**Hand-over after the visit to a toy importer**

They sell remote-controlled cars to children from eight years up, and their present ones only drive. They want a radio-controlled stunt car that changes shape on command, from wide and low to narrow and tall, with its body rising between the wheels. They plan 100,000 a year. Ex-works cost should stay under 9 US dollars without the handset.

What they ask:

- Narrow shape: fits a display tray 190 mm long, 190 mm wide and 200 mm high.
- Wide shape: at least 300 mm across and no more than 125 mm high, to run under furniture.
- The change takes 2 s at most on a hard floor. It must also work on rubber matting, and the car must keep its height when switched off.
- At least 5 km/h, and it spins on the spot in both shapes.
- At least 10 mm of clearance under everything.
- No more than 600 g. It has to survive a fall of 900 mm from a table.
- 20 minutes of play at 7.4 V and 11 W on average.
- A light and sound.

It will be used indoors and in dry yards, with dust, hair and grit. EN 71-1 and EN IEC 62115 apply.

The handset and USB charging lead are carried over from their range. The lead charges a two-cell, 7.4 V lithium-ion pack and ends in a two-way JST SM connector with 2.5 mm pitch.

Our side: we are a toy moulder with hand assembly. The tool shop builds moulds with up to four slides. The line wants one driver bit for the whole car.

---

**Getting wide and low from narrow and tall**

The car has to gain at least 110 mm of width between its two shapes, and the body has to rise as the width shrinks. Telescopic axles would need 55 mm of stroke on each side out of a body about 44 mm wide, so the slides would have to pass each other, and height would need a second mechanism. Links that swing down from the body do both with one motion.

A single link on each side would tilt the wheels by as much as it swings. I therefore hang each pair of wheels, in a pod, on a parallelogram. One broad link in the middle carries the moment, and two slim ones 48 mm ahead and behind keep the pod upright. The links swing from 15 to 90 degrees below level. In the low stance they rest at 20, which leaves them room to give in a fall.

Link length follows from the tray. The narrow car is 171 mm wide, and a link of length L adds 1.88 L, so 300 mm needs at least 69 mm. Standing upright, the car is 88 mm plus L high, so 200 mm allows 112 mm. I take 88 mm. That gives 336 mm wide and 118 mm high in one shape, 171 mm and 176 mm in the other.

The slim links' pivots lie 14 mm below the broad ones. Straight below, all pivots would fall into line when the links hang upright, and the pod could tip. I set them 5.8 mm inboard as well, which leaves 5.8 mm between the links there. That is little, so ridges on each broad link also meet two pads on the pod in the tall stance.

**Lifting, holding and giving way**

I budget 500 g, of which body and links are 240 g. Rising also drags the tyres inward. With a friction of 1 on rubber, the torque for both sides peaks at 0.088 × √(2.35² + 4.9²) = 0.48 N m. With friction in the pivots I allow 0.55 N m, and rate the drive at 0.6 N m.

A motor on each side would need sensors to keep them level, and a second gearbox. One motor drives a toothed sector on the right link, and this meshes with a second sector on the left one. It saves a motor and the sensors, which the cost aim asks for. The controller times its pulses instead. For the low stance it runs the links down to their stops and then a short step back, to 20 degrees.

A size 130 motor at 7,500 rpm and a ratio of 36 × 5.2 × 5.2 = 973 turn the links at 46 degrees a second, so 75 degrees take 1.6 s. The first stage is a worm with a lead angle of 5.2 degrees. It does not run back while friction in the mesh stays above about 0.09.

Since the worm holds, a child who forces the links would break teeth. A spring therefore presses the worm wheel on six ramps of 25 degrees. At 7.1 N, a mean radius of 5.8 mm and a friction of 0.2 it slips at 0.030 N m, or 0.8 N m at the links before losses in the gears. I estimate 1.2 N m there at motor stall, so the clutch gives way first. When a child forces the links, friction in the gears raises the slip, and I allow for 1.5 N m. Ribs in the gear case stop the sectors one degree beyond each end.

I add one load case of my own: a child leaning on the roof with 100 N in the low stance. Each broad link then sees 50 N × 85 mm = 4.3 N m. Two equal halves would put a screwed joint at mid-height. Instead the upper piece is one channel from hub to eye, with 2.3 mm walls, and the lower piece is only a lid.

**Two pods that drive and steer**

Steered wheels would need a linkage across a track that changes from 137 to 307 mm. I drive the pods at different speeds instead. A motor in each wheel would make four; one motor a pod with a row of gears makes two, and cost decides for that.

The motor lies crosswise between the tyres, parallel to the axles, so all gears in a pod are plain spur gears. From the middle, two 42-tooth idlers run to each axle. A single idler would be about 42 mm across, and the pod is 33 mm deep beside its hump.

The ratio is 19.1. At 10,000 rpm the 62 mm wheels turn at 523 rpm, which is 6.1 km/h. Stalled, a pod gives 0.0054 × 19.1 × 0.8 = 0.083 N m, or 2.7 N at the tyres, about their grip. Spinning in the narrow shape with a friction of 0.7 takes 0.7 × 4.9 × 55 / 137 = 1.4 N a pod, or 0.043 N m, half of stall.

Axles are 3 mm steel in moulded bores, and the idlers and reduction gears turn on 2 mm pins. A lapped seam keeps coarse grit out. Ball bearings would cost more than the duty asks for.

**Mouldings, wires and the pack**

At 100,000 a year nearly every plastic piece is injection moulded: ABS for body, links, pods and rims, acetal and nylon for gears, PC for the canopy over the lamps, TPE for the hollow tyres. Each colour is its own piece, so nothing is painted; of the mouldings, only the two side lenses are plated. Pivot pins are headed from wire.

Average power sets the pack: 11 W for 0.33 h is 3.6 Wh. Two 14500 cells of 0.5 Ah hold 3.7 Wh, but at 1.5 A such cells give about a tenth less, and 0.9 × 3.7 / 11 = 0.30 h is only 18 minutes. I therefore take cells of 0.65 Ah, at some extra cost. They must bear 1.5 A, and briefly the 3 A of three stalled motors. They stand on edge in a keel between the links. The pack comes out for charging, and its JST SM connector lies beside it on a loose lead. The door has a captive M2.5 screw in a trapped steel nut.

Two 26 AWG wires run through each broad link, round a drum at each pivot, and part at a connector in the elbow. Motor plugs are JST PH and the speaker's is the smaller ZH, so speaker and motors cannot be swapped. Each motor has a resettable 0.35 A fuse.

**Putting it together**

Pods, slim links and gearbox are built apart. The broad links are pressed on the sectors, the gearbox goes down into the frame, then board and shell follow. Each pod is pinned to its links. Nose and tail close over the slim links' pins; flanks, lenses and side panels come next, and the pack and its door last. The 66 tapping screws are all 2.3 mm, in two lengths, and the door's screw takes the same bit. That is much screwing, but every screwed joint can be opened again; five screws open a pod.

**Check against the brief**

- Tray: met, 172 × 171 × 176 mm.
- Wide shape: met, 336 mm across and 118 mm high.
- Change within 2 s on a hard floor: 1.6 s by calculation, or 1.8 s on the way down with the step back to 20 degrees, at 7.4 V. Not shown for a nearly empty pack, which slows the motor; that has to be worked out, and the ratio lowered if it takes over 2 s.
- Rubber matting: torque suffices on paper, but the motion will be slower; to be tested.
- Height kept with power off: to be tested with the chosen grease; if the worm runs back, it needs a smaller lead angle.
- 5 km/h: met by calculation, 6.1 km/h.
- Spinning on the spot: torque suffices in both shapes. In the narrow one each motor draws about 0.5 A, above its fuse's rating, so the length of a spin is to be tested with a larger fuse.
- Clearance: met, 12 mm under the pods.
- Mass: 500 g budgeted, to be weighed.
- 20 minutes at 11 W: the pack suffices by calculation, 0.9 × 7.4 × 0.65 / 11 = 0.39 h, or 24 minutes; to be tested with the chosen cells. The three fuses do not: with 0.3 A for board and speaker they carry 1.35 A, or 10 W. A rating that does, and still guards a stalled motor, has to be found.
- Light and sound: met, two lamps and a speaker.
- Dust, hair and grit: not shown. Each motor cover has three open vents, and the axles have no seals; guards for both have to be designed, then tested.
- Up to four slides a mould: not shown; they have to be counted for each mould.
- Standards: to be tested; gaps that close on fingers as the links swing have to be checked on the model first.
- Fall of 900 mm: not met on paper in the low stance, otherwise to be tested, and my main doubt. Body and links bring 0.24 × 9.81 × 0.9 = 2.1 J. Landing tall, the links stand upright and do not fold, so their pins take the blow, at least 2.1 J / 10 mm = 210 N, and pins and eyes have to be calculated for it; at angles in between, the clutch can give way. Landing flat on the wheels with the links at 15 degrees, these would have one degree before their stops. That and the hollow tyres give about 12 mm, but at 150 N, the most I expect the links to bear, it takes 2.1 J / 150 N = 14 mm. At 20 degrees the links have 9 mm before their stops. The clutch holds back with only some 18 N on that way, though, and takes 0.2 J. The other 1.9 J need 13 mm at 150 N, and the tyres give about 10. So the floor must take the body, through rubber feet under nose and tail that end 12 mm above it. The clutch would then give 9 mm and the tyres the rest before they touch. Nose and tail end 45 mm above the floor in this stance, which makes these feet legs of 33 mm. Their stiffness, their strength when the car runs into something low, and a way for their load into the frame have to be worked out, since two slim screw bosses and the links' pins hold each end piece. How softly the car then lands is to be tested. The model below does not have these feet yet, and they keep it from the tool shop.
- Cost: not costed. Three equal motors, one stance drive, no position sensors and no paint serve it.

Two more points stay open. A pod lifted off the floor in the tall stance can droop by about 5 degrees on its play, and rights itself when set down. I estimate that the links bear 110 to 150 N on the roof in the low stance, which also needs a test. That is too little above a leaning child's 100 N, until the feet let the floor take it.

design.py (build123d, millimetres) builds the pieces and their assembly, and ends with product, the parts list, where each made piece names the folder of its shop programs. Its other words: bodies: what moves as one, the first standing still; joins: how the copies of a body hold; joints: a tree, each at 0 in the pose drawn; loops: pins that close a linkage; couples: gears, screws, belts and cables; rolls: how it runs on the floor; cables: drawn only; order: each copy with the way it comes from, and how far; show: about six seconds of the product at work; along: threaded on before the wire is fixed; yearly: how many are made in a year; spec: the ratings, loads, sizes and flows of such a product; drives: what moves each axis. Part 1 of 3:

FILE: design.py
"""Radio-controlled stunt car whose body rises on two parallelograms between two driven wheel pods.

x points to the car's left, y to its rear, z up. Outlines are lists of corners (x, y[, radius]), counter-clockwise.
"""

import functools
import math

from build123d import *


YEARLY = 100000
WALL = 1.5
THIN = 1.3  # walls of the small mouldings
DRAFT = 1.0
RIB_DRAFT = 0.6
SHUT_OFF = 3  # draft of notches where steel shuts on steel
COVE = WALL / 2  # radius of the inside corners between walls
CUT, KEEP, SPARE = Mode.SUBTRACT, Mode.INTERSECT, Mode.PRIVATE

# Screws for plastics, 2.3 mm, and their bosses
SCREW_D, SCREW_HEAD_D, SCREW_HEAD_H = 2.3, 4.4, 1.9
SHORT_SCREW, LONG_SCREW = 6, 8
DOOR_SCREW_D, DOOR_SCREW_L, NECK_D, NECK_L, CAPTIVE_D = 2.5, 8, 1.8, 5, 2.2  # the door's captive M2.5 screw, its neck, and the hole that keeps it
NUT_AF, NUT_H, NUT_SEAT, NUT_PLAY = 5, 2, 3.7, 0.1  # its nut, ISO 4032, the plastic under that, and its play in the slot
NUT_CORNER = NUT_AF / math.sqrt(3)
PILOT_D, CLEAR_D = 1.8, 2.6
BOSS_D, WELL_D, TUBE_D = 4.6, 4.9, 7.2  # boss, counterbore, and the tube round a counterbore
SEAT = 1.3  # plastic under a screw's head

# Linkage
LINK_L = 88
STANCE, STANCE_LOW, STANCE_TALL = 20, 15, 90  # degrees below level: at rest in the low stance, and at both ends of the stroke
BROAD_X, SLIM_X, SLIM_DROP = 20.8, 15, 14  # pivot lines on the body; they stay 5.8 apart across the links when these stand upright
SLIM_Y = 48
BODY_Z = 66.5  # height of the broad links' pivots, where the body's pieces have z = 0
REACH, FALL = LINK_L * math.cos(math.radians(STANCE)), LINK_L * math.sin(math.radians(STANCE))
PIVOT_D, PIVOT_BORE, PIVOT_SEAT, PIVOT_GRIP = 2.5, 2.6, 2.55, 2.46
PIVOT_L, PIVOT_HEAD_D, PIVOT_HEAD_H = 20, 4.2, 1.2
EYE_R, EYE_HALF = 4.5, 7.2
TAKE_UP = 0.03  # the weight always pulls the slim links and pushes the broad ones; their bores lie so far off centre that their play does not tilt the pods

# Wheels: z along the axle, outward from the tyre's middle
TYRE_R, HALF_BASE = 31, 55
TYRE_WALL, CROWN_HALF = 2, 22.5  # the crown is a ball's zone of so many degrees to each side
TYRE_SKIN = [(17.7, 15), (21.5, 16.8), (24.9, 16.6), (27.1, 14.8)]  # (radius, z) from the bead to the shoulder
TYRE_LINER = [(20, 12.1), (21.2, 14.5), (23.7, 15), (25.4, 13.6)]
TREAD_DEPTH, TREAD_BLOCKS, TREAD_SIPES, TREAD_RIB = 0.9, 14, 3, 2
TREAD_GROOVES = [[(0, 2.5), (1.3, 2.5), (1.3, 6.6), (5.4, 6.6), (5.4, 15.6), (4.1, 15.6), (4.1, 7.9), (0, 7.9)],
                 [(-5.2, 5), (-3.9, 5), (-3.9, 10.2), (-0.8, 10.2), (-0.8, 15.6), (-2.1, 15.6), (-2.1, 11.5), (-5.2, 11.5)]]
RIM_R, RIM_HALF, RIM_BAND_R, RIM_BAND_HALF = 18, 15, 18.8, 11.6
RIM_WEB, RIM_DISH_R, RIM_SLOTS, RIM_HUB_D, RIM_HUB_END = 13.6, 14.8, 12, 6.2, -16.8
CAP_R, CAP_TOP, CAP_WALL = 15.8, 17, 1.1
HOOK_R, HOOK_T, HOOK_W, HOOK_BARB, HOOK_CATCH = 7.8, 1.15, 2.2, 0.5, 10.4
AXLE_D, AXLE_L, AXLE_BORE, AXLE_GRIP, RIM_GRIP_L = 3, 48, 3.2, 2.96, 12  # the axle runs through the hub up to the rim's web

# Pods: x along the car, y up from the axles, z outward from the seam
POD_X, POD_HALF, WHEEL_Z = 121.5, 8, 29.5
POD_END, POD_TOP, POD_BOTTOM, HUMP_HALF, HUMP_TOP = 72, 14, -19, 15, 20.5
POD_OUTLINE = [(-POD_END, POD_BOTTOM, 4), (POD_END, POD_BOTTOM, 4), (POD_END, POD_TOP, 17), (HUMP_HALF + 1, POD_TOP, 0.6), (HUMP_HALF, HUMP_TOP, 2),
               (-HUMP_HALF, HUMP_TOP, 2), (-HUMP_HALF - 1, POD_TOP, 0.6), (-POD_END, POD_TOP, 17)]
POD_WALL, LAP = 2, 1
POD_FLOOR = POD_HALF - WALL
POD_SCREWS = [(-66, -14.4), (-26, 9), (0, -14.5), (26, 9), (66, -14.4)]
POD_SCREW_SEAT = -5.9
BRACKET_HALF, BRACKET_H, BRACKET_BACK, BRACKET_EAR, BRACKET_SPIGOT = 10, 6.5, 6.5, 2.5, 3.5
BRACKET_SCREWS = [(-5.8, 0), (5.8, 0)]
SOCKET_COVE = 0.5  # in the sockets, clear of the brackets' bosses and the screws' heads
SOCKETS = [(x, BODY_Z - drop - FALL - TYRE_R, pivot + REACH - POD_X) for x, pivot, drop in ((-SLIM_Y, SLIM_X, SLIM_DROP), (0, BROAD_X, 0), (SLIM_Y, SLIM_X, SLIM_DROP))]  # pivots
WIRE_D, WIRE_GAP = 1.1, 2.8  # a motor's wire, and the grooves that take two
WIRE_WINDOW = (4, 16.6)  # width and top of the slot from the middle socket into the hump
WIRE_WALL = [(-16.2, 10.4), (16.2, 10.4), (16.2, 12.7), (14.9, 12.9), (13.4, 11.7), (-13.4, 11.7), (-14.9, 12.9), (-16.2, 12.7)]  # shuts the wires' room in the hump off from the gears
POD_WIRE_HOLE = (11.6, 13.5)
HUMP_PAD_H, POD_DIMPLES = 1.5, [(-20, -4.4), (20, -4.4)]  # the pads that the broad link meets in the tall stance; (x, z) on the pod's top
COVER_END, COVER_RELIEF = 41.8, 0.25
COVER_ROWS = [(POD_HALF, 17.2, -15, 17.6), (33.5, 16.7, -11, 16.5), (COVER_END, 16.5, -9, 15.3)]  # z, half width, bottom, top
COVER_RAIL = (3, 14.2, HUMP_TOP, 17, 31)  # from and to across, top, end of the flat, end of the slope
COVER_SCREWS, COVER_SEAT = [(-7.2, -4.8), (7.2, -4.8)], 29
VENTS, VENT_W, VENT_L = (-10, 0, 10), 4.5, 12  # under the motor

# Wheel gearing, 19.1 : 1
MODULE, BACKLASH, CENTRE_PLAY, LONG_TIP = 0.5, 0.08, 0.06, 1.15  # long tips keep the teeth in contact when the bores' play parts the gears
PINION_N, PINION_SHIFT, REDUCTION_N, REDUCTION_SMALL_N, REDUCTION_SHIFT, IDLER_N, AXLE_GEAR_N = 8, 0.45, 32, 9, 0.45, 42, 43
GEAR_PIN_D, GEAR_PIN_L, GEAR_PIN_SEAT, GEAR_BORE, SHAFT_GRIP = 2, 14, 2.05, 2.12, 1.9
ROW_Z, ROW_W, HUB_END = -3.8, 3.8, 0.4  # the row of idlers: near face, width, and how far hubs stand out
REDUCTION_Z, REDUCTION_W, AXLE_HUB_TOP = 0.6, 3, 3
IDLER_HUB_D, AXLE_HUB_D, GATE_PIP = 5.2, 6.6, 1.3  # a pip beside the hub keeps the gate's scar off the thrust face
IDLER_PIP = 0.6  # the idlers' pip joins the hub, and so runs clear of the reduction gear's teeth
REDUCTION_AT, FIRST_IDLER_Y = (0, -3), -4.2

# Motor 130, as sold
MOTOR_D, MOTOR_FLATS, MOTOR_L, MOTOR_CAP, MOTOR_TABS, MOTOR_TAB_X = 20.1, 15.1, 25, 5, 3, 6.6
MOTOR_SHAFT_D, MOTOR_SHAFT_L, MOTOR_BOSS_D, MOTOR_BOSS_H = 2, 9, 6.1, 1.6
MOTOR_STALL, DRIVING_RPM, LIFTING_RPM = 0.0054, 10000, 7500  # N m at stall; speeds under the loads of rolling and of lifting

# Slim link: x from the body pivot, z along the pivots
SLIM_HUB_R, SLIM_HUB_HALF = 4.6, 5
SLIM_SKIN = [(1, 4.2), (8, 4.5), (8.4, 5.1), (9.6, 5.1), (10, 4.6), (11, 4.6), (11.4, 5.3), (12.6, 5.3), (13, 4.8), (14.5, 4.8), (15.2, 5.9), (17.5, 7), (23, 7.1), (23.3, 7.6), (26, 7.6),
             (28, 5.6), (29, 5.5), (29.5, 4.6), (53, 4.6), (53.5, 5.5), (54.5, 5.6), (56, 7.6), (58.7, 7.6), (59, 7.1), (63, 7), (65, 5.6), (66.5, 5.5), (66.9, 4.8), (68, 4.8), (68.4, 5.3),
             (69.6, 5.3), (70, 4.7), (71, 4.7), (71.4, 5.1), (72.6, 5.1), (73, 4.6), (86, 4.2)]  # (x, radius)
SLIM_ROOM = [(5, 3), (14.8, 3.4), (18, 5.6), (25.6, 6), (29, 3.3), (53.5, 3.3), (56.6, 6), (62.5, 5.6), (66.5, 3.5), (83.5, 2.9)]
BALL_X, BALL_R, BALL_HALF = 41.3, 8.4, 7.2
SLIM_SCREWS, SLIM_SEAT, SPIGOT = [(21.5, 0), (60, 0)], 2.1, 0.8

# Broad link: x from the body pivot, y along the pivots
BROAD_ROWS = [(0, 7.2, 7.4, 1.2), (16, 7.3, 7, 1.2), (28, 9, 6.2, 1.6), (35, 10.4, 6.6, 3.2), (48, 10.4, 6.4, 3.6), (76, 10, 5.8, 3), (78, 7.2, 4.7, 1.2), (LINK_L, 7.1, 4.3, 1.2)]  # x, half width, half height, bevel
BROAD_HUB_R, ELBOW_X, ELBOW_R, ELBOW_HALF = 8, 40, 9.3, 11.2
BROAD_RAIL = [(42, -10), (49, -12), (73.5, -12), (75.5, -9.4), (75.5, 9.4), (73.5, 12), (49, 12), (42, 10)]
RIDGE_Y, RIDGE_TOP = 3.5, POD_X - POD_HALF - HUMP_PAD_H - BROAD_X - REACH - 0.05  # the ridges' ends meet the pod's hump in the tall stance, and keep it upright
BROAD_SCREWS, BROAD_SEAT = [(17, 0), (70, 0)], -2.6
BROAD_WALL, CHANNEL_ENDS = 2.3, (6.8, 83.5)  # the upper piece is one channel from hub to eye, and carries the whole moment
BROAD_SEAM = [(7, -12), (83, -12), (81, -3.4), (35, -3.4), (16, -5.2), (9.5, -5.4)]  # (x, z) of the lid under it
HUB_DRUM_R, EYE_DRUM_R = 6.8, 3.3  # the wires bend round these
RUN_OUT = 0.6  # the ends of their grooves and the brackets' notches lie so far inside a drum's tangent, and no edge meets the wires
HEX_AF, HEX_GRIP = 9.4, 9.2  # the sector's tapered hexagon at its root, and the waist of the hub that is pressed on it
LINE_SOCKET_X, LINE_SOCKET_BACK = 38, 6  # where the pod's lead is plugged in, inside the elbow

# Body: z from the broad links' pivots
BODY_HALF, SEAM_Z, DECK_Z, KEEL_Z = 22, 10.5, -7.5, -19.5
FRAME_FRONT, FRAME_REAR, TUB_END, POCKET_HALF, KEEL_HALF = -60, 56, 42.7, 7.6, 10.1
BAY_HALF, BAY_FRONT, BAY_TOP, BAY_WALL = 8.3, -48.5, 13, 1.4
NICHE_Y, NICHE_STEPS = (-35.5, -9.9), [(-19.9, 8.6), (-18.4, BAY_TOP)]  # beside the bay, for the pack's connector and its loose lead: its ends, and (x, top) of its steps
LUG_SCREWS, LUG_Z, LUG_T, LUG_HALF = [(-5, 4.6), (5, 4.6)], 21, 2, 9  # hold the gearbox down beside the links
DOOR_SCREW_Y, DOOR_T, DOOR_TAB = -54.2, 1.5, 4
NUT_Z, NUT_FINGER_W = KEEL_Z + NUT_SEAT, 4  # the floor of the nut's slot, and the nose's finger that shuts it
SHELL_SCREWS, SHELL_SEAT = [(-15.2, -55.4), (15.2, -55.4), (-13.6, 49), (13.6, 49)], 17
END_SCREWS, END_BOSS = [(-16, 0), (16, 0)], 6.7  # of nose and tail: (x, z), and the length of their bosses on the frame
BOARD_Z, BOARD_T, BOARD_Y, BOARD_L, BOARD_W, BOARD_R, BOARD_HOLES = 19.8, 1.2, -24.5, 51, 35, 2, [(0, -20), (-4.2, 13.8)]
LEAD_SOCKETS = {"right": (-12.3, 21.6), "stance": (4.1, 21.6), "left": (12.3, 21.6)}  # JST PH for the motors, all with the same pin-out, on the board
SPEAKER_SOCKET = (-4.1, 21.6)  # JST ZH, so that speaker and motors cannot be swapped
POWER_SOCKET = (12, -3)  # JST XH
ZH, PH, XH = (4.5, 3.5, 4.5, 5.6), (5.9, 4.5, 6, 8), (7.4, 5.75, 7, 9.8)  # width, depth, height, height with the plug
ZH_PITCH, PH_PITCH, XH_PITCH = 1.5, 2, 2.5
SWITCH_AT, SWITCH_L, SWITCH_W, SWITCH_H, SWITCH_TRAVEL = (15.2, -26), 12.7, 6.9, 8, 4
SHELL_PLAN = [(-BODY_HALF, -73.5, 8), (BODY_HALF, -73.5, 8), (BODY_HALF, FRAME_REAR - 0.2, 3), (-BODY_HALF, FRAME_REAR - 0.2, 3)]
ROOF_ROWS = [(-76, 16.5, 3), (-70.5, 22.2, 3.5), (-63, 26.6, 4), (-52, 31.4, 4.5), (-40, 36.2, 5), (-28, 40.7, 6), (-16, 44, 7), (-2, 45.2, 7.5), (12, 45.2, 7.5), (26, 44.4, 7), (38, 42.4, 7),
             (48.5, 37.8, 6.5), (58, 28.5, 5.5)]  # y, height of the crown, fall to the shoulder
ROOF_ARCH = [(0, 0), (7, 0.04), (13, 0.18), (18.5, 0.55), (24, 1.35)]  # x, share of the fall
CANOPY_PLAN = [(-11.2, -29, 5), (11.2, -29, 5), (16.8, 2, 60), (18, 32, 6), (-18, 32, 6), (-16.8, 2, 60)]  # on the roof's slope
CANOPY_SLOPE = Plane((0, -45, 31.6), x_dir=(1, 0, 0), z_dir=(0, -0.36, 0.93))
CANOPY_H, CANOPY_EDGE, ROOF_SCREWS = 3, 2.4, [(-59, 23.6), (-29, 35.8), (13, 42.4)]  # y and seat of two canopy screws and the fin's
FIN_PLAN = [(-4.6, -15.5, 1.5), (4.6, -15.5, 1.5), (5.6, 1), (7, 3), (7, 19), (11, 25.5, 1), (10.5, 31, 1), (5.5, 30, 1), (3.5, 26, 1), (-3.5, 26, 1), (-5.5, 30, 1), (-10.5, 31, 1), (-11, 25.5, 1),
            (-7, 19), (-7, 3), (-5.6, 1)]
FIN_TOP = [(-19, 47.6), (-12, 49.2), (-2, 49.8), (1, 51.4), (9, 51), (13, 49.4), (20, 49.4), (24, 48.2), (33, 46.4)]  # (y, z)
FIN_PEG_Y = -9

# Flanks: x along the car, y up from their middle, z outward from the shell
FLANK_Z, FLANK_R, FLANK_BAND, FLANK_FACE, FLANK_BEVEL = 15, 20.8, 9, 14, 6
FLANK_PLAN = [(-70.5, -FLANK_R, 18.5), (52, -FLANK_R, 20), (52, FLANK_R, 20), (-70.5, FLANK_R, 18.5)]
PANEL_T = 1.1
PANEL_PLAN = [(-51, -24), (-25, -24), (-25, -4.5), (-19, -4.5), (-19, -13), (-14, -13), (-14, -24), (-9.3, -24), (-9.3, -8.5, 1.5), (9.3, -8.5, 1.5), (9.3, -24), (14, -24), (14, -12), (31, -12, 10),
              (47.5, -5, 10), (48.5, 9, 3), (41, 13.5), (37, 10), (30, 13.5), (31.5, 24), (4, 24), (3, 7), (-14, 7), (-12.5, 24), (-32, 24), (-33.5, 13.6), (-62.5, 13.6, 13), (-62.5, -6),
              (-73, -10.5), (-71.5, -14), (-60, -9.2), (-51, -12.2)]
CHEEK_END, LOUVRES = -24, [(-9, 10), (-5.8, 10), (-2.6, 10)]  # the shell's cheeks shut the flanks beside the bonnet
FLANK_SCREWS, FLANK_SEAT = [(-37.8, 3.3), (28.5, 3.3)], 13
WINDOWS, WINDOW_SIDE = [(-23.5, 8.6), (11.3, 8.6)], 8.6
LENS_AT, LENS_D, LENS_FLANGE_D, LENS_RISE = (-50.5, 0), 14.4, 16.4, 3.8
LENS_FLAT = 7.6  # from the axis to a flat on the flange, which keeps the gate's scar off the panel

# Nose and tail: y up, z outward from the frame
END_DEPTH, DISC_D, DISC_H, TAIL_DISC_H = 8, 13.6, 14.5, 12
END_PLAN = [(-19, KEEL_Z + 0.5, 4), (19, KEEL_Z + 0.5, 4), (BODY_HALF - 0.3, -6, 4), (BODY_HALF - 0.3, SEAM_Z - 0.1, 2), (0.3 - BODY_HALF, SEAM_Z - 0.1, 2), (0.3 - BODY_HALF, -6, 4)]
NOSE_H, MOUTH_FLOOR = 18, 13
MOUTH_PLAN = [(-8.9, 1.2, 1), (8.9, 1.2, 1), (9.7, 6.6, 1), (-9.7, 6.6, 1)]
SIDE_PANELS, SIDE_PANEL_TOP = [(-36, -26), (-22.5, -11)], -8  # sunk in the frame's sides
SNOUT_PLAN = [(-8.6, 2), (8.6, 2), (5.4, 25.2, 5), (-5.4, 25.2, 5)]  # (x, z)
SNOUT_SIDE, SNOUT_RIMS = [(-11, 2), (7, 2), (-0.4, 27), (-7.6, 27)], (-2.4, -5.8)  # (y, z), and the heights of its two rims
DISCS = [(-SLIM_X, -SLIM_DROP), (SLIM_X, -SLIM_DROP)]
PIN_TUBE_D, BODY_PIN_L, PIN_FLOOR = 5.4, 20, 39  # the slim links' pins are pressed into the frame, and nose or tail carry their other ends
NOZZLES, NOZZLE_RING_D, NOZZLE_RING_H, NOZZLE_D, NOZZLE_L, NOZZLE_RIBS = [(-20, 17.5), (20, 17.5)], 21.6, 11.5, 16.4, 19, 16
NOZZLE_SEAT, NOZZLE_FOOT = 2.2, 1.2  # its screw's seat, and the room under its foot for the gate's scar
MAST_TOP, MAST_D, MAST_FOOT_D, MAST_FOOT, KNOB_D = 41.6, 4.6, 6, 23.5, 10.6
SPEAKER_D, SPEAKER_H, SPEAKER_Y, SPEAKER_Z = 20, 4, FRAME_REAR - WALL - 0.35, 4.1  # it stands in a slot at the frame's rear wall

# Stance gearbox, 973 : 1: x to the car's right, y up, z rearward from its front face
GEARBOX_Y = 9.2
CASE_PLAN = [(-19.9, -23.4, 2), (19.9, -23.4, 2), (19.9, -8.2, 0.5), (28.9, -8.2, 3), (28.9, 2, 2), (34.3, 14.5, 3), (34.3, 20.8, 2), (20.6, 25.4, 1), (20.6, 31, 3), (9.5, 34.5, 8), (-8, 34.5, 8),
             (-21.6, 25, 8), (-28.9, 15, 4), (-28.9, -8.2, 3), (-19.9, -8.2, 0.5)]
CRADLE_PLAN = [(-12.1, -14, 3), (16.4, -14, 11.4), (16.4, 9.8, 8), (4.8, 9.8, 0.5), (4.8, 34.5, 2), (-18.6, 34.5, 2), (-18.6, 6.3, 1.8), (-12.1, 6.3, 0.5)]
CASE_TOP, PLATE_T, CRADLE_SEAM, CRADLE_BACK = 13.8, 1.4, 22.85, 31.9
CASE_SCREWS, CAP_SCREWS, MOUNT_SCREWS = [(0, -16.8), (17.5, 28.5), (-25.8, 10)], [(8.2, 24), (-15.4, -3)], [(-7, -14.8), (7, -14.8)]
SECTOR_N, SECTOR_Z, SECTOR_W, SECTOR_WEB, JOURNAL_D, JOURNAL_END_D, JOURNAL_PLAY, SECTOR_CORE_D = 52, 1.8, 7, 2, 11, 7.4, 0.12, 4.4
SECTOR_MODULE = 2 * BROAD_X / SECTOR_N  # 0.8
DRIVE_TEETH = (148.5, 19)  # angle of the first from the link, and count
FOLLOWER_TEETH = (-DRIVE_TEETH[0] - (DRIVE_TEETH[1] - 1.5) * 360 / SECTOR_N, 13)
HEEL_R, HEEL_TURN, OVERRUN = 3, 45, 1  # where a sector's flat sides end in its hub; degrees from the ends of the range to the stops
SECTOR_HUB_R, SECTOR_NECK = JOURNAL_D / 2 + 0.6, 4  # a sector's hub, and the thickness of the neck that joins it to the spokes
GUSSET_R, GUSSET_TURN = 16, 75  # the gusset on the neck's upper side ends short of the stop, and reaches so many degrees round the hub
DRIVE_FILLET, FOLLOWER_FILLET = 2, 3.5  # between neck and hub, clear of the case's corners in the low stance
LIFT_MODULE, LIFT_SMALL_N, LIFT_SHIFT, LIFT_N, CLUTCH_N, WORM_WHEEL_N = 0.6, 10, 0.4, 52, 10, 36
LIFT_X, CLUTCH_X = 1.5, 5  # the lift pinion stands off the middle, clear of the follower's teeth
LIFT_PIN_Z, LIFT_FRONT, LIFT_Z, LIFT_W = 0.9, 2.5, SECTOR_Z + SECTOR_W + 0.9, 3.5
WORM_PITCH_D, WORM_L, WORM_WHEEL_W = 5.5, 12, 3  # a lead angle of 5.2 degrees, which holds by itself
CLUTCH_FLANGE_D, CLUTCH_FLANGE_Z, CLUTCH_JOURNAL_D, SPINDLE_D = 15, 19.8, 8, 4.6
RAMPS, RAMP_H, RAMP_ANGLE, RAMP_LAND, RAMP_RADII, RAMP_END_PLAY = 6, 0.6, 25, 0.6, (4.6, 7), 0.4
SPRING_WIRE, SPRING_D, SPRING_COILS, SPRING_FREE, SPRING_FITTED, COLLAR_H = 0.6, 7.4, 2.5, 8.2, 4.55, 1.4
LIFT_RATED, LIFT_SLIP = 0.6, 0.8  # N m at the links: rising on a rubber floor takes 0.55, and the clutch slips at two thirds of the motor's stall torque
LIFT_MOTOR_Y = 7.9

CELL_D, PACK_L = 14.5, 52  # two 14500 cells in a sleeve
PACK_FRONT = POCKET_HALF - 0.7 - PACK_L
PLUG_W, PLUG_T, PLUG_L, SOCKET_L, PLUG_NOSE, LATCH_H = 8, 5.8, 8, 14, 6, 2.8  # JST SM, two ways
PLUG_AT, PLUG_WAYS = (-13.4, -30, -6), [(-1.25, 0), (1.25, 0)]  # the mated pair hangs on its leads in the niche


def tan(degrees):
    return math.tan(math.radians(degrees))


def polar(radius, degrees, centre=(0, 0)):
    return centre[0] + radius * math.cos(math.radians(degrees)), centre[1] + radius * math.sin(math.radians(degrees))


def bearing(a, b):
    return math.degrees(math.atan2(b[1] - a[1], b[0] - a[0]))


def centres(teeth, mate, shift=0.0, module=MODULE):
    return module * ((teeth + mate) / 2 + shift) + CENTRE_PLAY


def reach_to(a, distance, y, side=1):
    """The point at height y that lies at that distance from a."""
    return a[0] + side * math.sqrt(distance**2 - (y - a[1]) ** 2), y


def between(a, ra, b, rb):
    """The point that lies ra from a and rb from b, on the right of the way from a to b."""
    d = math.dist(a, b)
    return polar(ra, bearing(a, b) - math.degrees(math.acos((ra**2 + d**2 - rb**2) / (2 * ra * d))), a)


def meshed(a, teeth, turn, b, mate):
    """The turn at which a gear at b meshes with the one at a."""
    way = bearing(a, b)
    return way + 180 + 180 / mate - (turn - way) * teeth / mate


POD_MOTOR_AT = (0, REDUCTION_AT[1] + centres(PINION_N, REDUCTION_N, PINION_SHIFT))
FIRST_IDLER = reach_to(REDUCTION_AT, centres(REDUCTION_SMALL_N, IDLER_N, REDUCTION_SHIFT), FIRST_IDLER_Y)
SECOND_IDLER = between(FIRST_IDLER, centres(IDLER_N, IDLER_N), (HALF_BASE, 0), centres(IDLER_N, AXLE_GEAR_N))
IDLERS = [(way * x, y) for way in (-1, 1) for x, y in (FIRST_IDLER, SECOND_IDLER)]
AXLES = [(-HALF_BASE, 0), (HALF_BASE, 0)]
SECTORS = [(BROAD_X, 0), (-BROAD_X, 0)]
LIFT_AT = (LIFT_X, math.sqrt(centres(LIFT_SMALL_N, SECTOR_N, LIFT_SHIFT, SECTOR_MODULE) ** 2 - (BROAD_X - LIFT_X) ** 2))
LIFT_HUB_TOP = LIFT_Z + LIFT_W - HUB_END
CLUTCH_AT = (CLUTCH_X, LIFT_AT[1] - math.sqrt(centres(LIFT_N, CLUTCH_N, LIFT_SHIFT, LIFT_MODULE) ** 2 - (CLUTCH_X - LIFT_X) ** 2))
WORM_X = CLUTCH_X - (MODULE * WORM_WHEEL_N + WORM_PITCH_D) / 2
WORM_WHEEL_Z = CRADLE_SEAM - WORM_WHEEL_W / 2
WHEEL_RATIO = REDUCTION_N / PINION_N * AXLE_GEAR_N / REDUCTION_SMALL_N
WHEEL_PEAK = MOTOR_STALL * WHEEL_RATIO * 0.8  # N m for a pod's two wheels, after four meshes
LIFT_RATIO = WORM_WHEEL_N * LIFT_N / CLUTCH_N * SECTOR_N / LIFT_SMALL_N
CENTRE = [(0, 0)]
ALONG_Y = Plane((0, 0, 0), x_dir=(1, 0, 0), z_dir=(0, -1, 0))  # sketches in x and z, extruded forward
ALONG_X = Plane.YZ  # sketches in y and z, extruded to the left


# ---------------------------------------------------------------- features of a moulding


def profile(corners, inset=0.0, least=0.2):
    """The sketch of an outline with its corners rounded, moved inward by inset; no radius falls under least."""
    points, edges, ends = [Vector(*c[:2]) for c in corners], [], []
    for k, corner in enumerate(corners):
        come, go = (points[k] - points[k - 1]).normalized(), (points[(k + 1) % len(points)] - points[k]).normalized()
        left_in, left_out = Vector(-come.Y, come.X), Vector(-go.Y, go.X)
        tip = points[k] + (left_in + left_out) * (inset / (1 + left_in.dot(left_out)))
        if len(corner) == 2:
            ends.append((tip, None, tip))
            continue
        turn = math.atan2(come.cross(go).Z, come.dot(go))
        radius = max(corner[2] - math.copysign(1, turn) * inset, least)
        leg = radius * math.tan(abs(turn) / 2)
        ends.append((tip - come * leg, tip + (go - come).normalized() * radius * (1 / math.cos(turn / 2) - 1), tip + go * leg))
    for (start, middle, end), following in zip(ends, ends[1:] + ends[:1]):
        edges += [Edge.make_three_point_arc(start, middle, end)] if middle is not None else []
        edges.append(Edge.make_line(end, following[0]))
    return Face(Wire(edges))


def rect(x0, x1, y0, y1, *radius):
    (x0, x1), (y0, y1) = sorted((x0, x1)), sorted((y0, y1))
    return [(x0, y0, *radius), (x1, y0, *radius), (x1, y1, *radius), (x0, y1, *radius)]


def around(at, width, height, *radius):
    return rect(at[0] - width / 2, at[0] + width / 2, at[1] - height / 2, at[1] + height / 2, *radius)


def blend(sections, mode=Mode.ADD):
    """Lofts straight from one sketch to the next; sides that are flat become true planes."""
    solid = loft(sections, ruled=True, mode=SPARE).solid()
    flat = lambda face: face.geom_type == GeomType.BSPLINE and len(face.edges()) == 4 and face.is_planar
    if any(map(flat, solid.faces())):
        solid = Solid(Shell([Face(Wire.make_polygon([e @ 0 for e in f.outer_wire().order_edges()])) if flat(f) else f for f in solid.faces()]))
    return solid if mode == SPARE else add(solid, mode=mode)


def stack(corners, levels, on=Plane.XY, mode=Mode.ADD):
    """Lofts one outline through levels (z, inset)."""
    return blend([on.offset(z) * profile(corners, inset) for z, inset in levels], mode)


def pad(corners, z0, z1, inset=0.0, draft=DRAFT, on=Plane.XY, mode=Mode.ADD):
    """Extrudes an outline from z0, narrowing by its draft toward z1."""
    return stack(corners, [(z0, inset), (z1, inset + abs(z1 - z0) * tan(draft))], on, mode)


def edges_at(shape, *heights):
    """The edges that lie level at those heights."""
    return [e for e in shape.edges() if any(all(abs((e @ t).Z - z) < 0.001 for t in (0, 0.5, 1)) for z in heights)]


def coved(room, *heights, radius=COVE):
    """A room with its edges at those heights rounded."""
    return room.fillet(radius, edges_at(room, *heights))


def hollow(corners, mouth, floor, inset=0.0, draft=RIB_DRAFT, radius=COVE, mode=CUT):
    """A room that narrows by its draft from its mouth to its floor, with all its corners rounded."""
    levels = [(mouth, inset), (floor, inset + abs(floor - mouth) * tan(draft))]
    room = coved(blend([Pos(0, 0, z) * profile(corners, inward, radius + 0.1) for z, inward in levels], SPARE), floor, radius=radius)
    return room if mode == SPARE else add(room, mode=mode)


def partition(corners, floor, top):
    """A wall that stands on a floor, with its foot rounded into it."""
    buried = floor - math.copysign(0.2, top - floor)
    wall = pad(corners, floor, buried, -COVE - 0.1, 0, mode=SPARE) + pad(corners, floor, top, draft=RIB_DRAFT, mode=SPARE)
    add(wall.fillet(COVE, next(f for f in wall.faces() if f.inner_wires()).inner_wires()[0].edges()))


def spin(section, axis=Axis.Z, on=Plane.XZ, mode=Mode.ADD):
    """Revolves a section of straight lines."""
    return revolve(on * Face(Wire.make_polygon(section)), axis, mode=mode)


def turn_at(spots, rows, on=Plane.XY, mode=Mode.ADD):
    """Revolves rows (radius, z) into a round feature, and patterns it at the spots."""
    feature = Solid.revolve(Plane.XZ * Face(Wire.make_polygon([(0, rows[0][1]), *rows, (0, rows[-1][1])])), 360, Axis.Z)
    add([Location(on) * Pos(x, y) * feature for x, y in spots], mode=mode)


def posts(spots, d, z0, z1, draft=RIB_DRAFT, on=Plane.XY, mode=Mode.ADD):
    """Round bosses or holes, d across at z0 and narrowing by their draft toward z1."""
    turn_at(spots, [(d / 2, z0), (d / 2 - abs(z1 - z0) * tan(draft), z1)], on, mode)


def cups(spots, d, mouth, floor, draft=RIB_DRAFT, mode=CUT):
    """Round rooms, d across at their mouths, with their floors rounded into their walls."""
    cup = Solid.make_cone(d / 2, d / 2 - abs(floor - mouth) * tan(draft), abs(floor - mouth), Plane((0, 0, mouth), z_dir=(0, 0, floor - mouth)))
    add([Pos(x, y) * coved(cup, floor) for x, y in spots], mode=mode)


def bores(spots, d, z0, z1, lead=0.0, on=Plane.XY):
    """Straight holes from their mouths at z0 to z1, with a lead-in."""
    mouth = [(d / 2 + lead, z0), (d / 2, z0 + math.copysign(lead, z1 - z0))] if lead else [(d / 2, z0)]
    turn_at(spots, [*mouth, (d / 2, z1)], on, CUT)


def seats(spots, d, z0, z1):
    """Deep holes for pins, with a lead-in at z0; they narrow by their draft to d at z1."""
    r = d / 2 + abs(z1 - z0) * tan(RIB_DRAFT)
    turn_at(spots, [(r + 0.3, z0), (r, z0 + math.copysign(0.3, z1 - z0)), (d / 2, z1)], mode=CUT)


def pilots(spots, z0, z1, on=Plane.XY):
    """Pilot holes from their mouths at z0 to z1; they have their size where the screw grips."""
    r = PILOT_D / 2 + 0.04
    turn_at(spots, [(r + 0.25, z0), (r, z0 + math.copysign(0.25, z1 - z0)), (r - abs(z1 - z0) * tan(RIB_DRAFT), z1)], on, CUT)


def bosses(spots, z0, z1, depth, on=Plane.XY):
    """Screw bosses from their ends at z0 to their roots at z1, with pilot holes."""
    posts(spots, BOSS_D, z0, z1, -RIB_DRAFT, on)
    pilots(spots, z0, z0 + math.copysign(depth, z1 - z0), on)


def wells(spots, seat, mouth, on=Plane.XY):
    """Counterbores from a screw's seat out to the mouth, and the clearance holes under them."""
    through = seat - math.copysign(SEAT + 0.3, mouth - seat)
    turn_at(spots, [(CLEAR_D / 2, through), (CLEAR_D / 2, seat), (WELL_D / 2, seat), (WELL_D / 2 + abs(mouth - seat) * tan(RIB_DRAFT), mouth)], on, CUT)


def toothed(count, module=MODULE, shift=0.0, addendum=1.0, first=0.0, only=None, close=()):
    """The sketch of an involute gear of 20 degrees with a tooth at the angle first; a sector has only so many teeth and closes over the points given."""
    pitch = module * count / 2
    base, root, tip = pitch * math.cos(math.radians(20)), pitch - module * (1.25 - shift), pitch + module * (addendum + 0.6 * shift)
    involute = lambda r: math.tan(a := math.acos(min(base / r, 1))) - a
    half = lambda r: math.degrees((module * (math.pi / 2 + 2 * shift * tan(20)) - BACKLASH) / (2 * pitch) + involute(pitch) - involute(r))
    radii, edges, feet = (max(base, root), (max(base, root) + tip) / 2, tip), [], []
    for k in range(only or count):
        middle = first + k * 360 / count
        up, down = [polar(r, middle - half(r)) for r in radii], [polar(r, middle + half(r)) for r in radii[::-1]]
        feet.append((polar(root, middle - half(root)), polar(root, middle + half(root))))
        edges += [Edge.make_three_point_arc(*up), Edge.make_line(up[-1], down[0]), Edge.make_three_point_arc(*down)]
        edges += [Edge.make_line(feet[-1][0], up[0]), Edge.make_line(down[-1], feet[-1][1])] if root < base else []
    back = [feet[-1][1], *close, feet[0][0]]
    edges += [Edge.make_line(a[1], b[0]) for a, b in zip(feet, feet[1:])] + [Edge.make_line(a, b) for a, b in zip(back, back[1:])]
    return Face(Wire(edges))


def teeth(sketch, z0, z1):
    extrude(Plane.XY.offset(z0) * sketch, z1 - z0, dir=(0, 0, 1))


def dish(inner, outer, face, floor):
    """Cores a gear out to a web between hub and rim."""
    spin([(inner, face), (outer, face), (outer - 0.15, floor), (inner + 0.15, floor)], mode=CUT)


# ---------------------------------------------------------------- wheels


TYRE_OUTSIDE, TYRE_INSIDE = ([*rows, polar(r, CROWN_HALF), (r, 0)] for rows, r in ((TYRE_SKIN, TYRE_R), (TYRE_LINER, TYRE_R - TYRE_WALL)))


def tyre_section(rows, close):
    """Arcs through the rows and their mirror image, closed by straight lines through the other points."""
    line = [(r, -z) for r, z in rows] + rows[-2::-1]
    back = [line[-1], *close, *[(r, -z) for r, z in close[::-1]], line[0]]
    return Plane.XZ * Face(Wire([*[Edge.make_three_point_arc(*line[k : k + 3]) for k in range(0, len(line) - 1, 2)], *[Edge.make_line(a, b) for a, b in zip(back, back[1:])]]))


def make_tyre():
    bead_r, pitch = TYRE_SKIN[0][0], 360 / TREAD_BLOCKS
    radial = Plane((TYRE_R - 9, 0, 0), x_dir=(0, 1, 0), z_dir=(1, 0, 0))
    floor = [(r * (1 - TREAD_DEPTH / TYRE_R), z * (1 - TREAD_DEPTH / TYRE_R)) for r, z in TYRE_OUTSIDE[2:]]
    carcass = Rot(0, 0, -90) * revolve(tyre_section(floor, [(5, floor[0][1])]), Axis.Z, 180)
    grooves = [pad(g, 0, 10, draft=0, on=radial, mode=SPARE) - carcass for g in TREAD_GROOVES]
    section = tyre_section(TYRE_OUTSIDE, [(bead_r, 14)]) - tyre_section(TYRE_INSIDE, [(bead_r - 1, TYRE_LINER[0][1])])
    for side in (-1, 1):  # the grooves beside the centre rib
        section -= Plane.XZ * Face(Wire.make_polygon([(TYRE_R + r, side * (TREAD_RIB + z)) for r, z in ((-1.2, 0), (1, -0.6), (1, 1.4), (-1.3, 0.9))]))
    with BuildPart() as block:
        revolve(Rot(0, 0, -pitch / 2) * section, Axis.Z, pitch)
        add([Rot(180 * half, 0, 0) * g for half in (0, 1) for g in grooves], mode=CUT)
        with PolarLocations(TYRE_R, TREAD_SIPES, start_angle=pitch / TREAD_SIPES / 2 - pitch / 2, angular_range=pitch):
            Box(0.9, 0.9, 2 * TREAD_RIB, mode=CUT)
    first, *others = [Rot(0, 0, k * pitch) * block.part for k in range(TREAD_BLOCKS)]
    with BuildPart() as tyre:
        add(first.fuse(*others, glue=True))
    return tyre.part


def make_rim():
    under = RIM_WEB - THIN
    with BuildPart() as rim:
        spin([(RIM_R - 1.2, -RIM_HALF), (RIM_R - 0.05, -RIM_HALF), (RIM_R, -RIM_BAND_HALF - 0.45), (RIM_BAND_R - 0.15, -RIM_BAND_HALF), (RIM_BAND_R, 0), (RIM_BAND_R - 0.15, RIM_BAND_HALF),
              (RIM_R, RIM_BAND_HALF + 0.45), (RIM_R - 0.05, RIM_HALF - 0.4), (RIM_R - 0.45, RIM_HALF), (RIM_DISH_R + 0.6, RIM_HALF), (RIM_DISH_R, RIM_WEB), (0, RIM_WEB), (0, under),
              (RIM_DISH_R + 0.8, under), (RIM_R - 1.5, under - 0.6)])
        posts(CENTRE, RIM_HUB_D, RIM_HUB_END, under, -RIB_DRAFT)
        for k in range(3):
            turned = Plane.XY.rotated((0, 0, 120 * k))
            pad(rect(-RIM_R + 1, -2.5, -0.7, 0.7), under, -2, draft=RIB_DRAFT, on=turned)  # rib
            pad(rect(HOOK_R - 2, HOOK_R + 2.6, -2.6, 2.6, 0.8), under, HOOK_CATCH, on=turned)  # catch for the cap's hook
            pad(rect(HOOK_R - 0.8, HOOK_R + HOOK_T + 0.15, -HOOK_W / 2 - 0.3, HOOK_W / 2 + 0.3), HOOK_CATCH, RIM_WEB, draft=-DRAFT, on=turned, mode=CUT)
        for k in range(RIM_SLOTS):
            pad([(11.2, -1.9, 0.6), (14.2, -2.5, 0.6), (14.2, 2.5, 0.6), (11.2, 1.9, 0.6)], under - 0.1, RIM_HALF, draft=-2, on=Plane.XY.rotated((0, 0, (k + 0.5) * 360 / RIM_SLOTS)), mode=CUT)
        tip = AXLE_L - POD_FLOOR - 0.3 - WHEEL_Z
        turn_at(CENTRE, [(AXLE_D / 2 + 0.5, RIM_HUB_END), (AXLE_D / 2 + 0.18, RIM_HUB_END + 0.4), (AXLE_D / 2 + 0.03, tip - RIM_GRIP_L - 0.3), (AXLE_GRIP / 2, tip - RIM_GRIP_L), (AXLE_GRIP / 2, tip)], mode=CUT)
    return rim.part


CAP_PLAN = [(*polar(CAP_R, 120 * k), 1.2) for k in range(3)]


HOOK_FACE, BARB_Z = HOOK_R + HOOK_T, HOOK_CATCH - 0.05


def hook_section(k, z, inner, outer):
    """A hook widens toward its root just as its window's steel does, so that the mould shuts only on faces that lean."""
    half = HOOK_W / 2 + (z - BARB_Z) * tan(SHUT_OFF)
    return Plane.XY.rotated((0, 0, 120 * k)).offset(z) * profile(rect(inner, outer, -half, half))


def hook_window(k, mode=CUT):
    """The steel that forms a hook's barb leaves a window in the cap"""
    return blend([hook_section(k, z, HOOK_FACE - (z - BARB_Z) * tan(RIB_DRAFT), HOOK_FACE + 0.9 + (z - BARB_Z) * tan(SHUT_OFF)) for z in (BARB_Z, CAP_TOP)], mode)


def make_hub_cap():
    under, crest = CAP_TOP - CAP_WALL, HOOK_FACE + HOOK_BARB + 0.1
    hook = [(under + 0.1, HOOK_R - 0.1, crest + 0.1), (BARB_Z - 0.5, HOOK_R + 0.1, crest), (BARB_Z - 1.7, HOOK_R + 0.15, HOOK_FACE - 0.2)]  # z, inner and outer radius
    with BuildPart() as cap:
        stack(CAP_PLAN, [(RIM_WEB, 0), (CAP_TOP - 0.4, 0.1), (CAP_TOP, 0.5)])
        pad(CAP_PLAN, RIM_WEB, under, CAP_WALL, mode=CUT)
        posts(CENTRE, 6.4, under, RIM_WEB + 0.6, 5)
        posts(CENTRE, 4.4, CAP_TOP, RIM_WEB + 1.7, 5, mode=CUT)
        for k in range(3):
            blend([hook_section(k, *row) for row in hook])
            hook_window(k)
    return cap.part


def make_axle():
    r = AXLE_D / 2
    with BuildPart() as axle:
        spin([(0, 0), (r - 0.3, 0), (r, 0.4), (r, AXLE_L - 0.4), (r - 0.3, AXLE_L), (0, AXLE_L)])
    return axle.part


# ---------------------------------------------------------------- pods


def pod_tray(side, inset=0.0):
    """The pod's half on that side of the seam, with its skin moved inward by inset."""
    top = POD_HALF - min(inset, WALL)
    return stack(POD_OUTLINE, [(0, inset), (side * (top - 0.7), inset + 0.13), (side * top, inset + 0.8)], mode=SPARE)


def pod_half(side):
    add(pod_tray(side))
    for way in (-1, 1):  # ridges along the seam
        pad(rect(way * 30, way * 50, POD_TOP - 0.5, POD_TOP + 0.6), 0, side * 2.8, draft=3)
        pad(rect(way * (POD_END - 0.5), way * (POD_END + 0.7), POD_BOTTOM + 4, POD_BOTTOM + 13), 0, side * 2.8, draft=3)
    hollow(POD_OUTLINE, 0, side * POD_FLOOR, POD_WALL, DRAFT)


def socket_floor(pivot):
    """Where a bracket's bosses stand; the middle one's stand on the pod's own wall."""
    return round(pivot + BRACKET_BACK + BRACKET_SPIGOT, 1)


def make_pod_inner_half():
    boss_top = ROW_Z - HUB_END - 0.2
    with BuildPart() as half:
        pod_half(-1)
        partition(WIRE_WALL, -POD_FLOOR, -LAP - 0.1)
        pad(POD_OUTLINE, 0, -LAP - 0.1, POD_WALL / 2 - 0.05, mode=CUT)
        posts(POD_SCREWS, TUBE_D, POD_SCREW_SEAT + SEAT, -POD_FLOOR, -DRAFT)
        posts([REDUCTION_AT, *IDLERS], BOSS_D, boss_top, -POD_FLOOR, -DRAFT)
        posts(AXLES, 6, boss_top, -POD_FLOOR, -DRAFT)
        for x, y, pivot in SOCKETS:
            mouth, floor = pivot + BRACKET_BACK, socket_floor(pivot)
            socket = around((x, y), 2 * BRACKET_HALF, 2 * BRACKET_H, 1.4)
            pad(socket, mouth, -POD_HALF, draft=-2)
            hollow(socket, mouth, floor, THIN, DRAFT, SOCKET_COVE)
            if x:  # the tall sockets are hollow from inside the pod
                hollow(socket, -POD_FLOOR, floor + WALL, THIN, DRAFT, SOCKET_COVE)
            bores([(x + dx, y) for dx, _ in BRACKET_SCREWS], CLEAR_D, floor, floor + WALL)
        socket_top, (window, window_top) = SOCKETS[1][1] + BRACKET_H, WIRE_WINDOW
        for way in (-1, 1):
            pad(rect(way * window / 2, way * (RIDGE_Y + 2), socket_top - 0.5, HUMP_TOP - 1), -POD_HALF, -POD_HALF - HUMP_PAD_H, draft=5)
        pad(rect(-window / 2, window / 2, socket_top - 2, window_top), -POD_HALF, SOCKETS[1][2] + BRACKET_BACK, draft=-SHUT_OFF, mode=CUT)
        pad(rect(-window / 2, window / 2, socket_top + 0.4, window_top, 0.6), -POD_HALF, -POD_FLOOR, draft=0, mode=CUT)
        posts(POD_DIMPLES, 3, -POD_TOP, 0.25 - POD_TOP, 70, ALONG_Y, CUT)
        wells(POD_SCREWS, POD_SCREW_SEAT, -POD_HALF)
        bores([REDUCTION_AT, *IDLERS], GEAR_PIN_SEAT, boss_top, -GEAR_PIN_L / 2, 0.3)
        bores(AXLES, AXLE_BORE, boss_top, -POD_FLOOR - 0.5, 0.3)
    return half.part


def motor_outline(at, play):
    return Pos(*at) * (Face(Wire.make_circle(MOTOR_D / 2 + play)) & profile(around((0, 0), MOTOR_D + 9, MOTOR_FLATS + 2 * play))).face()


def make_pod_outer_half():
    bearing_end = WHEEL_Z + RIM_HUB_END - 0.3
    with BuildPart() as half:
        pod_half(1)
        pad(POD_OUTLINE, 0, -LAP, POD_WALL / 2 + 0.05)
        pad(POD_OUTLINE, -LAP, 0, POD_WALL, draft=0, mode=CUT)
        partition(WIRE_WALL, POD_FLOOR, -LAP)
        for x, y in POD_SCREWS:  # each boss is tied to the wall
            pad(rect(x - 1.6, x + 1.6, y, POD_TOP - 1.2 if y > 0 else POD_BOTTOM + 1.2), 0, POD_FLOOR, draft=-RIB_DRAFT)
        bosses(POD_SCREWS, POD_SCREW_SEAT + SEAT, POD_FLOOR, POD_FLOOR - POD_SCREW_SEAT - SEAT)
        for spots, end in ((IDLERS, ROW_Z + ROW_W + HUB_END + 0.2), ([REDUCTION_AT], REDUCTION_Z + REDUCTION_W + HUB_END + 0.2)):
            posts(spots, BOSS_D, end, POD_FLOOR, -DRAFT)
            seats(spots, GEAR_PIN_SEAT, end, GEAR_PIN_L / 2 + 0.1)
        posts(AXLES, 6, AXLE_HUB_TOP + 0.2, POD_FLOOR, -DRAFT)
        posts(AXLES, 6.4, bearing_end, POD_HALF, -3)
        for mouth in (AXLE_HUB_TOP + 0.2, bearing_end):
            seats(AXLES, AXLE_BORE, mouth, POD_FLOOR + 1)
        for way in (-1, 1):  # jaws that hold the motor by its flats
            pad(rect(way * 5, way * (MOTOR_D / 2 + 1.4), POD_MOTOR_AT[1] - MOTOR_FLATS / 2 - 1.3, POD_MOTOR_AT[1] + 4, 1), POD_HALF, POD_HALF + 6, draft=RIB_DRAFT)
        blend([Pos(0, 0, POD_HALF + z) * motor_outline(POD_MOTOR_AT, play) for z, play in ((0, 0.05), (5.4, 0.12), (6, 0.4))], CUT)
        bores([POD_MOTOR_AT], MOTOR_BOSS_D + 0.1, POD_HALF, POD_FLOOR - COVE, 0.3)
        posts(COVER_SCREWS, TUBE_D, COVER_SEAT + SEAT, POD_HALF, -RIB_DRAFT)
        wells(COVER_SCREWS, COVER_SEAT, POD_FLOOR)
        lip = COVER_ROWS[0][2] + THIN + 0.15
        pad(rect(-14, 14, lip, lip + 1.5), POD_HALF, POD_HALF + 1.5, draft=9)  # backs the cover between its vents
        bores([POD_WIRE_HOLE], 3.2, POD_HALF, POD_FLOOR - COVE)
    return half.part


def cover_body(inset=0.0, cove=0.0):
    """The motor cover with its two sloping rails, or the room inside it, whose corners are rounded by cove."""
    x0, x1, top, flat, slope = COVER_RAIL
    section = lambda w, low, high: [(2 - w, low), (w - 2, low), (w, low + 2), (w, 10.4), (x1, high - 2.2), (x1 - 1, high), (1 - x1, high), (-x1, high - 2.2), (-w, 10.4), (-w, low + 2)]
    outline = lambda corners, radius: profile([(*corner, radius) for corner in corners] if cove else corners, inset, radius)
    with BuildPart() as body:
        blend([Pos(0, 0, min(z, COVER_END - inset)) * outline(section(*row), 1.5 * cove) for z, *row in COVER_ROWS])
        if cove:
            fillet(edges_at(body, COVER_END - inset), cove)
        for way in (-1, 1):
            rails = [(POD_HALF, top, 0), (flat, top - 0.2, 0.2), (slope - 2 * inset, COVER_ROWS[1][3] - 0.4 + inset / 2, 0.6)]
            blend([Pos(0, 0, z) * outline(rect(way * (x0 + lean), way * (x1 - 0.2 - lean), 8, high), cove) for z, high, lean in rails])
    return body.part


def vents(mode=CUT):
    bottom = COVER_ROWS[0][2]
    for x in VENTS:
        pad(rect(x - VENT_W / 2, x + VENT_W / 2, bottom - 1, bottom + 4.6), POD_HALF, POD_HALF + VENT_L, draft=SHUT_OFF, mode=mode)


def make_motor_cover():
    floor = COVER_END - THIN
    with BuildPart() as cover:
        add(cover_body())
        add(cover_body(THIN, COVE), mode=CUT)
        vents()
        bosses(COVER_SCREWS, COVER_SEAT + SEAT, floor, floor - COVER_SEAT - SEAT)
        for way in (-1, 1):  # ribs that press on the motor's end cap
            pad(around((way * 4.2, POD_MOTOR_AT[1] - 4.4), 1.1, 4.6), POD_HALF + MOTOR_L + 0.05, floor, draft=-RIB_DRAFT)
        pad([(-15, -6), (15, -6), (15, 2), (8, 2), (6, 5), (-15, 5)], COVER_END, COVER_END - COVER_RELIEF, mode=CUT)  # sunk panels of the end face
        pad([(-14, 7), (7, 7), (9, 4), (14, 4), (14, 9), (9, 9), (7, 10.5), (-7, 10.5), (-9, 13), (-12, 13), (-12, 9), (-14, 9)], COVER_END, COVER_END - COVER_RELIEF, mode=CUT)
        pad([(-13.8, -4.8), (13.8, -4.8), (13.8, 0.8), (7.4, 0.8), (5.4, 3.8), (-13.8, 3.8)], COVER_END - COVER_RELIEF, COVER_END)
    return cover.part

def make_bracket():
    """z points away from the pod, x along the pivot."""
    base = WALL - BRACKET_BACK
    with BuildPart() as bracket:
        pad(around((0, 0), 2 * BRACKET_HALF, 2 * BRACKET_H, 0.6), -BRACKET_BACK, base)
        for way in (-1, 1):
            ears = [(base, BRACKET_H - 0.05, 0.05), (1, BRACKET_H - 0.5, 0.11), (5.4, 3.2, 0.155), (6.4, 1.2, 0.165)]
            blend([Pos(0, 0, z) * profile(rect(way * (BRACKET_HALF - BRACKET_EAR + lean - 0.1), way * (BRACKET_HALF - lean), -h, h, 0.5)) for z, h, lean in ears])
            pad(rect(way * (BRACKET_HALF - THIN - 1.3), way * (BRACKET_HALF - THIN - 0.1), THIN + 0.1 - BRACKET_H, BRACKET_H - THIN - 0.1, SOCKET_COVE), -BRACKET_BACK, -BRACKET_BACK - 2.5, draft=3)
            pad(rect(-WIRE_GAP / 2, WIRE_GAP / 2, way * (EYE_DRUM_R - RUN_OUT), way * (BRACKET_H + 2), 0.8), -BRACKET_BACK, base, draft=-SHUT_OFF, mode=CUT)  # open notch for the wires
            bores(CENTRE, PIVOT_GRIP, way * (BRACKET_HALF - 0.05), 0, 0.3, ALONG_X)
        bosses(BRACKET_SCREWS, -BRACKET_BACK - BRACKET_SPIGOT, -BRACKET_BACK, BRACKET_SPIGOT + WALL)
    return bracket.part


def make_pivot_pin():
    r, head = PIVOT_D / 2, PIVOT_HEAD_D / 2
    with BuildPart() as pin:
        spin([(0, -PIVOT_L), (r - 0.3, -PIVOT_L), (r, 0.5 - PIVOT_L), (r, 0), (head, 0), (head, PIVOT_HEAD_H), (0, PIVOT_HEAD_H)])
        fillet(pin.edges().group_by(Axis.Z)[-1], 0.8)
    return pin.part


def make_pinion():
    with BuildPart() as pinion:
        teeth(toothed(PINION_N, shift=PINION_SHIFT), REDUCTION_Z - 0.2, REDUCTION_Z + REDUCTION_W + 1)
        posts(CENTRE, 3.8, REDUCTION_Z + REDUCTION_W + 1, POD_FLOOR - 0.6)
        bores(CENTRE, SHAFT_GRIP, POD_FLOOR - 0.6, REDUCTION_Z - 0.2, 0.2)
    return pinion.part


def make_reduction_gear():
    top = REDUCTION_Z + REDUCTION_W
    with BuildPart() as gear:
        teeth(toothed(REDUCTION_SMALL_N, shift=REDUCTION_SHIFT), ROW_Z - HUB_END, REDUCTION_Z)
        teeth(toothed(REDUCTION_N, addendum=LONG_TIP), REDUCTION_Z, top)
        dish(2.3, MODULE * REDUCTION_N / 2 - 2, top, REDUCTION_Z + WALL)
        posts(CENTRE, BOSS_D, top, top + HUB_END)
        posts([(BOSS_D / 2 + GATE_PIP, 0)], 1.6, top + HUB_END, REDUCTION_Z + WALL / 2, -DRAFT)
        bores(CENTRE, GEAR_BORE, ROW_Z - HUB_END, top + HUB_END, 0.2)
    return gear.part


def row_gear(count, hub_d, hub_top, bore, pip=GATE_PIP):
    teeth(toothed(count, addendum=LONG_TIP), ROW_Z, ROW_Z + ROW_W)
    for face, floor, end in ((ROW_Z, ROW_Z + 1.2, ROW_Z - HUB_END), (ROW_Z + ROW_W, ROW_Z + ROW_W - 1.2, hub_top)):
        dish(hub_d / 2, MODULE * count / 2 - 2.2, face, floor)
        posts(CENTRE, hub_d, face, end)
    posts([(hub_d / 2 + pip, 0)], 1.6, hub_top, ROW_Z + ROW_W / 2, -DRAFT)
    bores(CENTRE, bore, ROW_Z - HUB_END, hub_top, 0.3)
    bores(CENTRE, bore, hub_top, hub_top - 1, 0.3)


def make_idler():
    with BuildPart() as gear:
        row_gear(IDLER_N, IDLER_HUB_D, ROW_Z + ROW_W + HUB_END, GEAR_BORE, IDLER_PIP)
    return gear.part


def make_axle_gear():
    with BuildPart() as gear:
        row_gear(AXLE_GEAR_N, AXLE_HUB_D, AXLE_HUB_TOP, AXLE_GRIP)
    return gear.part


# ---------------------------------------------------------------- links


def slim_solid(rows, inset):
    """A turned link with its flat-sided ball, or the room inside it."""
    r, flat = BALL_R - inset, BALL_HALF - inset
    with BuildPart() as body:
        spin([(rows[0][0], 0), *rows, (rows[-1][0], 0)], Axis.X, Plane.XY.rotated((-90, 0, 0)))
        with BuildSketch(Plane.XZ.shift_origin((BALL_X, 0, 0))):
            with BuildLine():
                ThreePointArc((r - 3.6, -flat), (r, 0), (r - 3.6, flat))
                Polyline((r - 3.6, flat), (0, flat), (0, -flat), (r - 3.6, -flat))
            make_face()
        revolve(axis=Axis((BALL_X, 0, 0), (0, 0, 1)))
    return body.part


def slim_half(side):
    add(slim_solid(SLIM_SKIN, 0))
    add(slim_solid(SLIM_ROOM, THIN), mode=CUT)
    split(bisect_by=Plane.XY, keep=Keep.TOP if side > 0 else Keep.BOTTOM)
    for x, r, half in ((0, SLIM_HUB_R, SLIM_HUB_HALF), (LINK_L, EYE_R, EYE_HALF)):
        posts([(x, 0)], 2 * r, 0, side * half, DRAFT)
        bores([(x - TAKE_UP if x else TAKE_UP, 0)], PIVOT_BORE, side * half, 0, 0.3)
    posts([(BALL_X, 0)], 6.4, side * BALL_HALF, side * (BALL_HALF - 0.3), 30, mode=CUT)


def make_slim_link_half():
    with BuildPart() as half:
        slim_half(-1)
        bosses(SLIM_SCREWS, SPIGOT, -6.1, 6)
    return half.part


def make_slim_link_cap():
    with BuildPart() as half:
        slim_half(1)
        for x, y in SLIM_SCREWS:
            add(Solid.make_cone(TUBE_D / 2 - 0.1, TUBE_D / 2, 8, Plane((x, y, 0))) & Solid.make_cylinder(6.3, 9, ALONG_X.offset(x - 4.5)))
        wells(SLIM_SCREWS, SLIM_SEAT, 8)
        posts(SLIM_SCREWS, BOSS_D + 0.2, 0, SPIGOT, 3, mode=CUT)
    return half.part


def drum(x, radius, half, bevel, cove=0.0):
    """A barrel about the y axis, with ends that lean for draft; the edges of its bevels are rounded by cove."""
    lean, rounded = radius * tan(2), (cove,) if cove else ()
    bevels = [(x + radius - bevel, lean - half), (x + radius, bevel - half + lean), (x + radius, half - bevel - lean), (x + radius - bevel, half - lean)]
    revolve(profile([(x, -half), *[(*corner, *rounded) for corner in bevels], (x, half)]), Axis((x, 0, 0), (0, 1, 0)))


def broad_solid(inset=0.0, cove=0.0):
    """The broad link with its elbow, or the room inside it, whose floor is rounded by cove."""
    radius = (inset + cove,) if cove else ()
    section = lambda w, h, b: [(b - w, -h, *radius), (w - b, -h, *radius), (w - 0.1, b - h), (w, 0), (w - 0.1, h - b), (w - b, h), (b - w, h), (0.1 - w, h - b), (-w, 0), (0.1 - w, b - h)]
    ends = (5, LINK_L - EYE_R) if inset else (0, LINK_L)
    with BuildPart() as body:
        blend([ALONG_X.offset(min(max(x - inset * (x > ELBOW_X), ends[0]), ends[1])) * profile(section(*row), inset) for x, *row in BROAD_ROWS])
        drum(ELBOW_X, ELBOW_R - inset, ELBOW_HALF - inset, 4.2 - inset / 2, cove)
    return body.part


def hexagon(across_flats):
    return [polar(across_flats / math.sqrt(3), 60 * k) for k in range(6)]


def broad_pivots(way, mode=CUT):
    """The hexagon for the sector's shaft and the bore for the pin, from the middle out to one side."""
    pad(hexagon(HEX_GRIP), 0, way * 30, draft=-RIB_DRAFT, on=ALONG_Y, mode=mode)
    posts([(LINK_L + TAKE_UP, 0)], PIVOT_BORE, 0, way * 30, 0, ALONG_Y, mode)
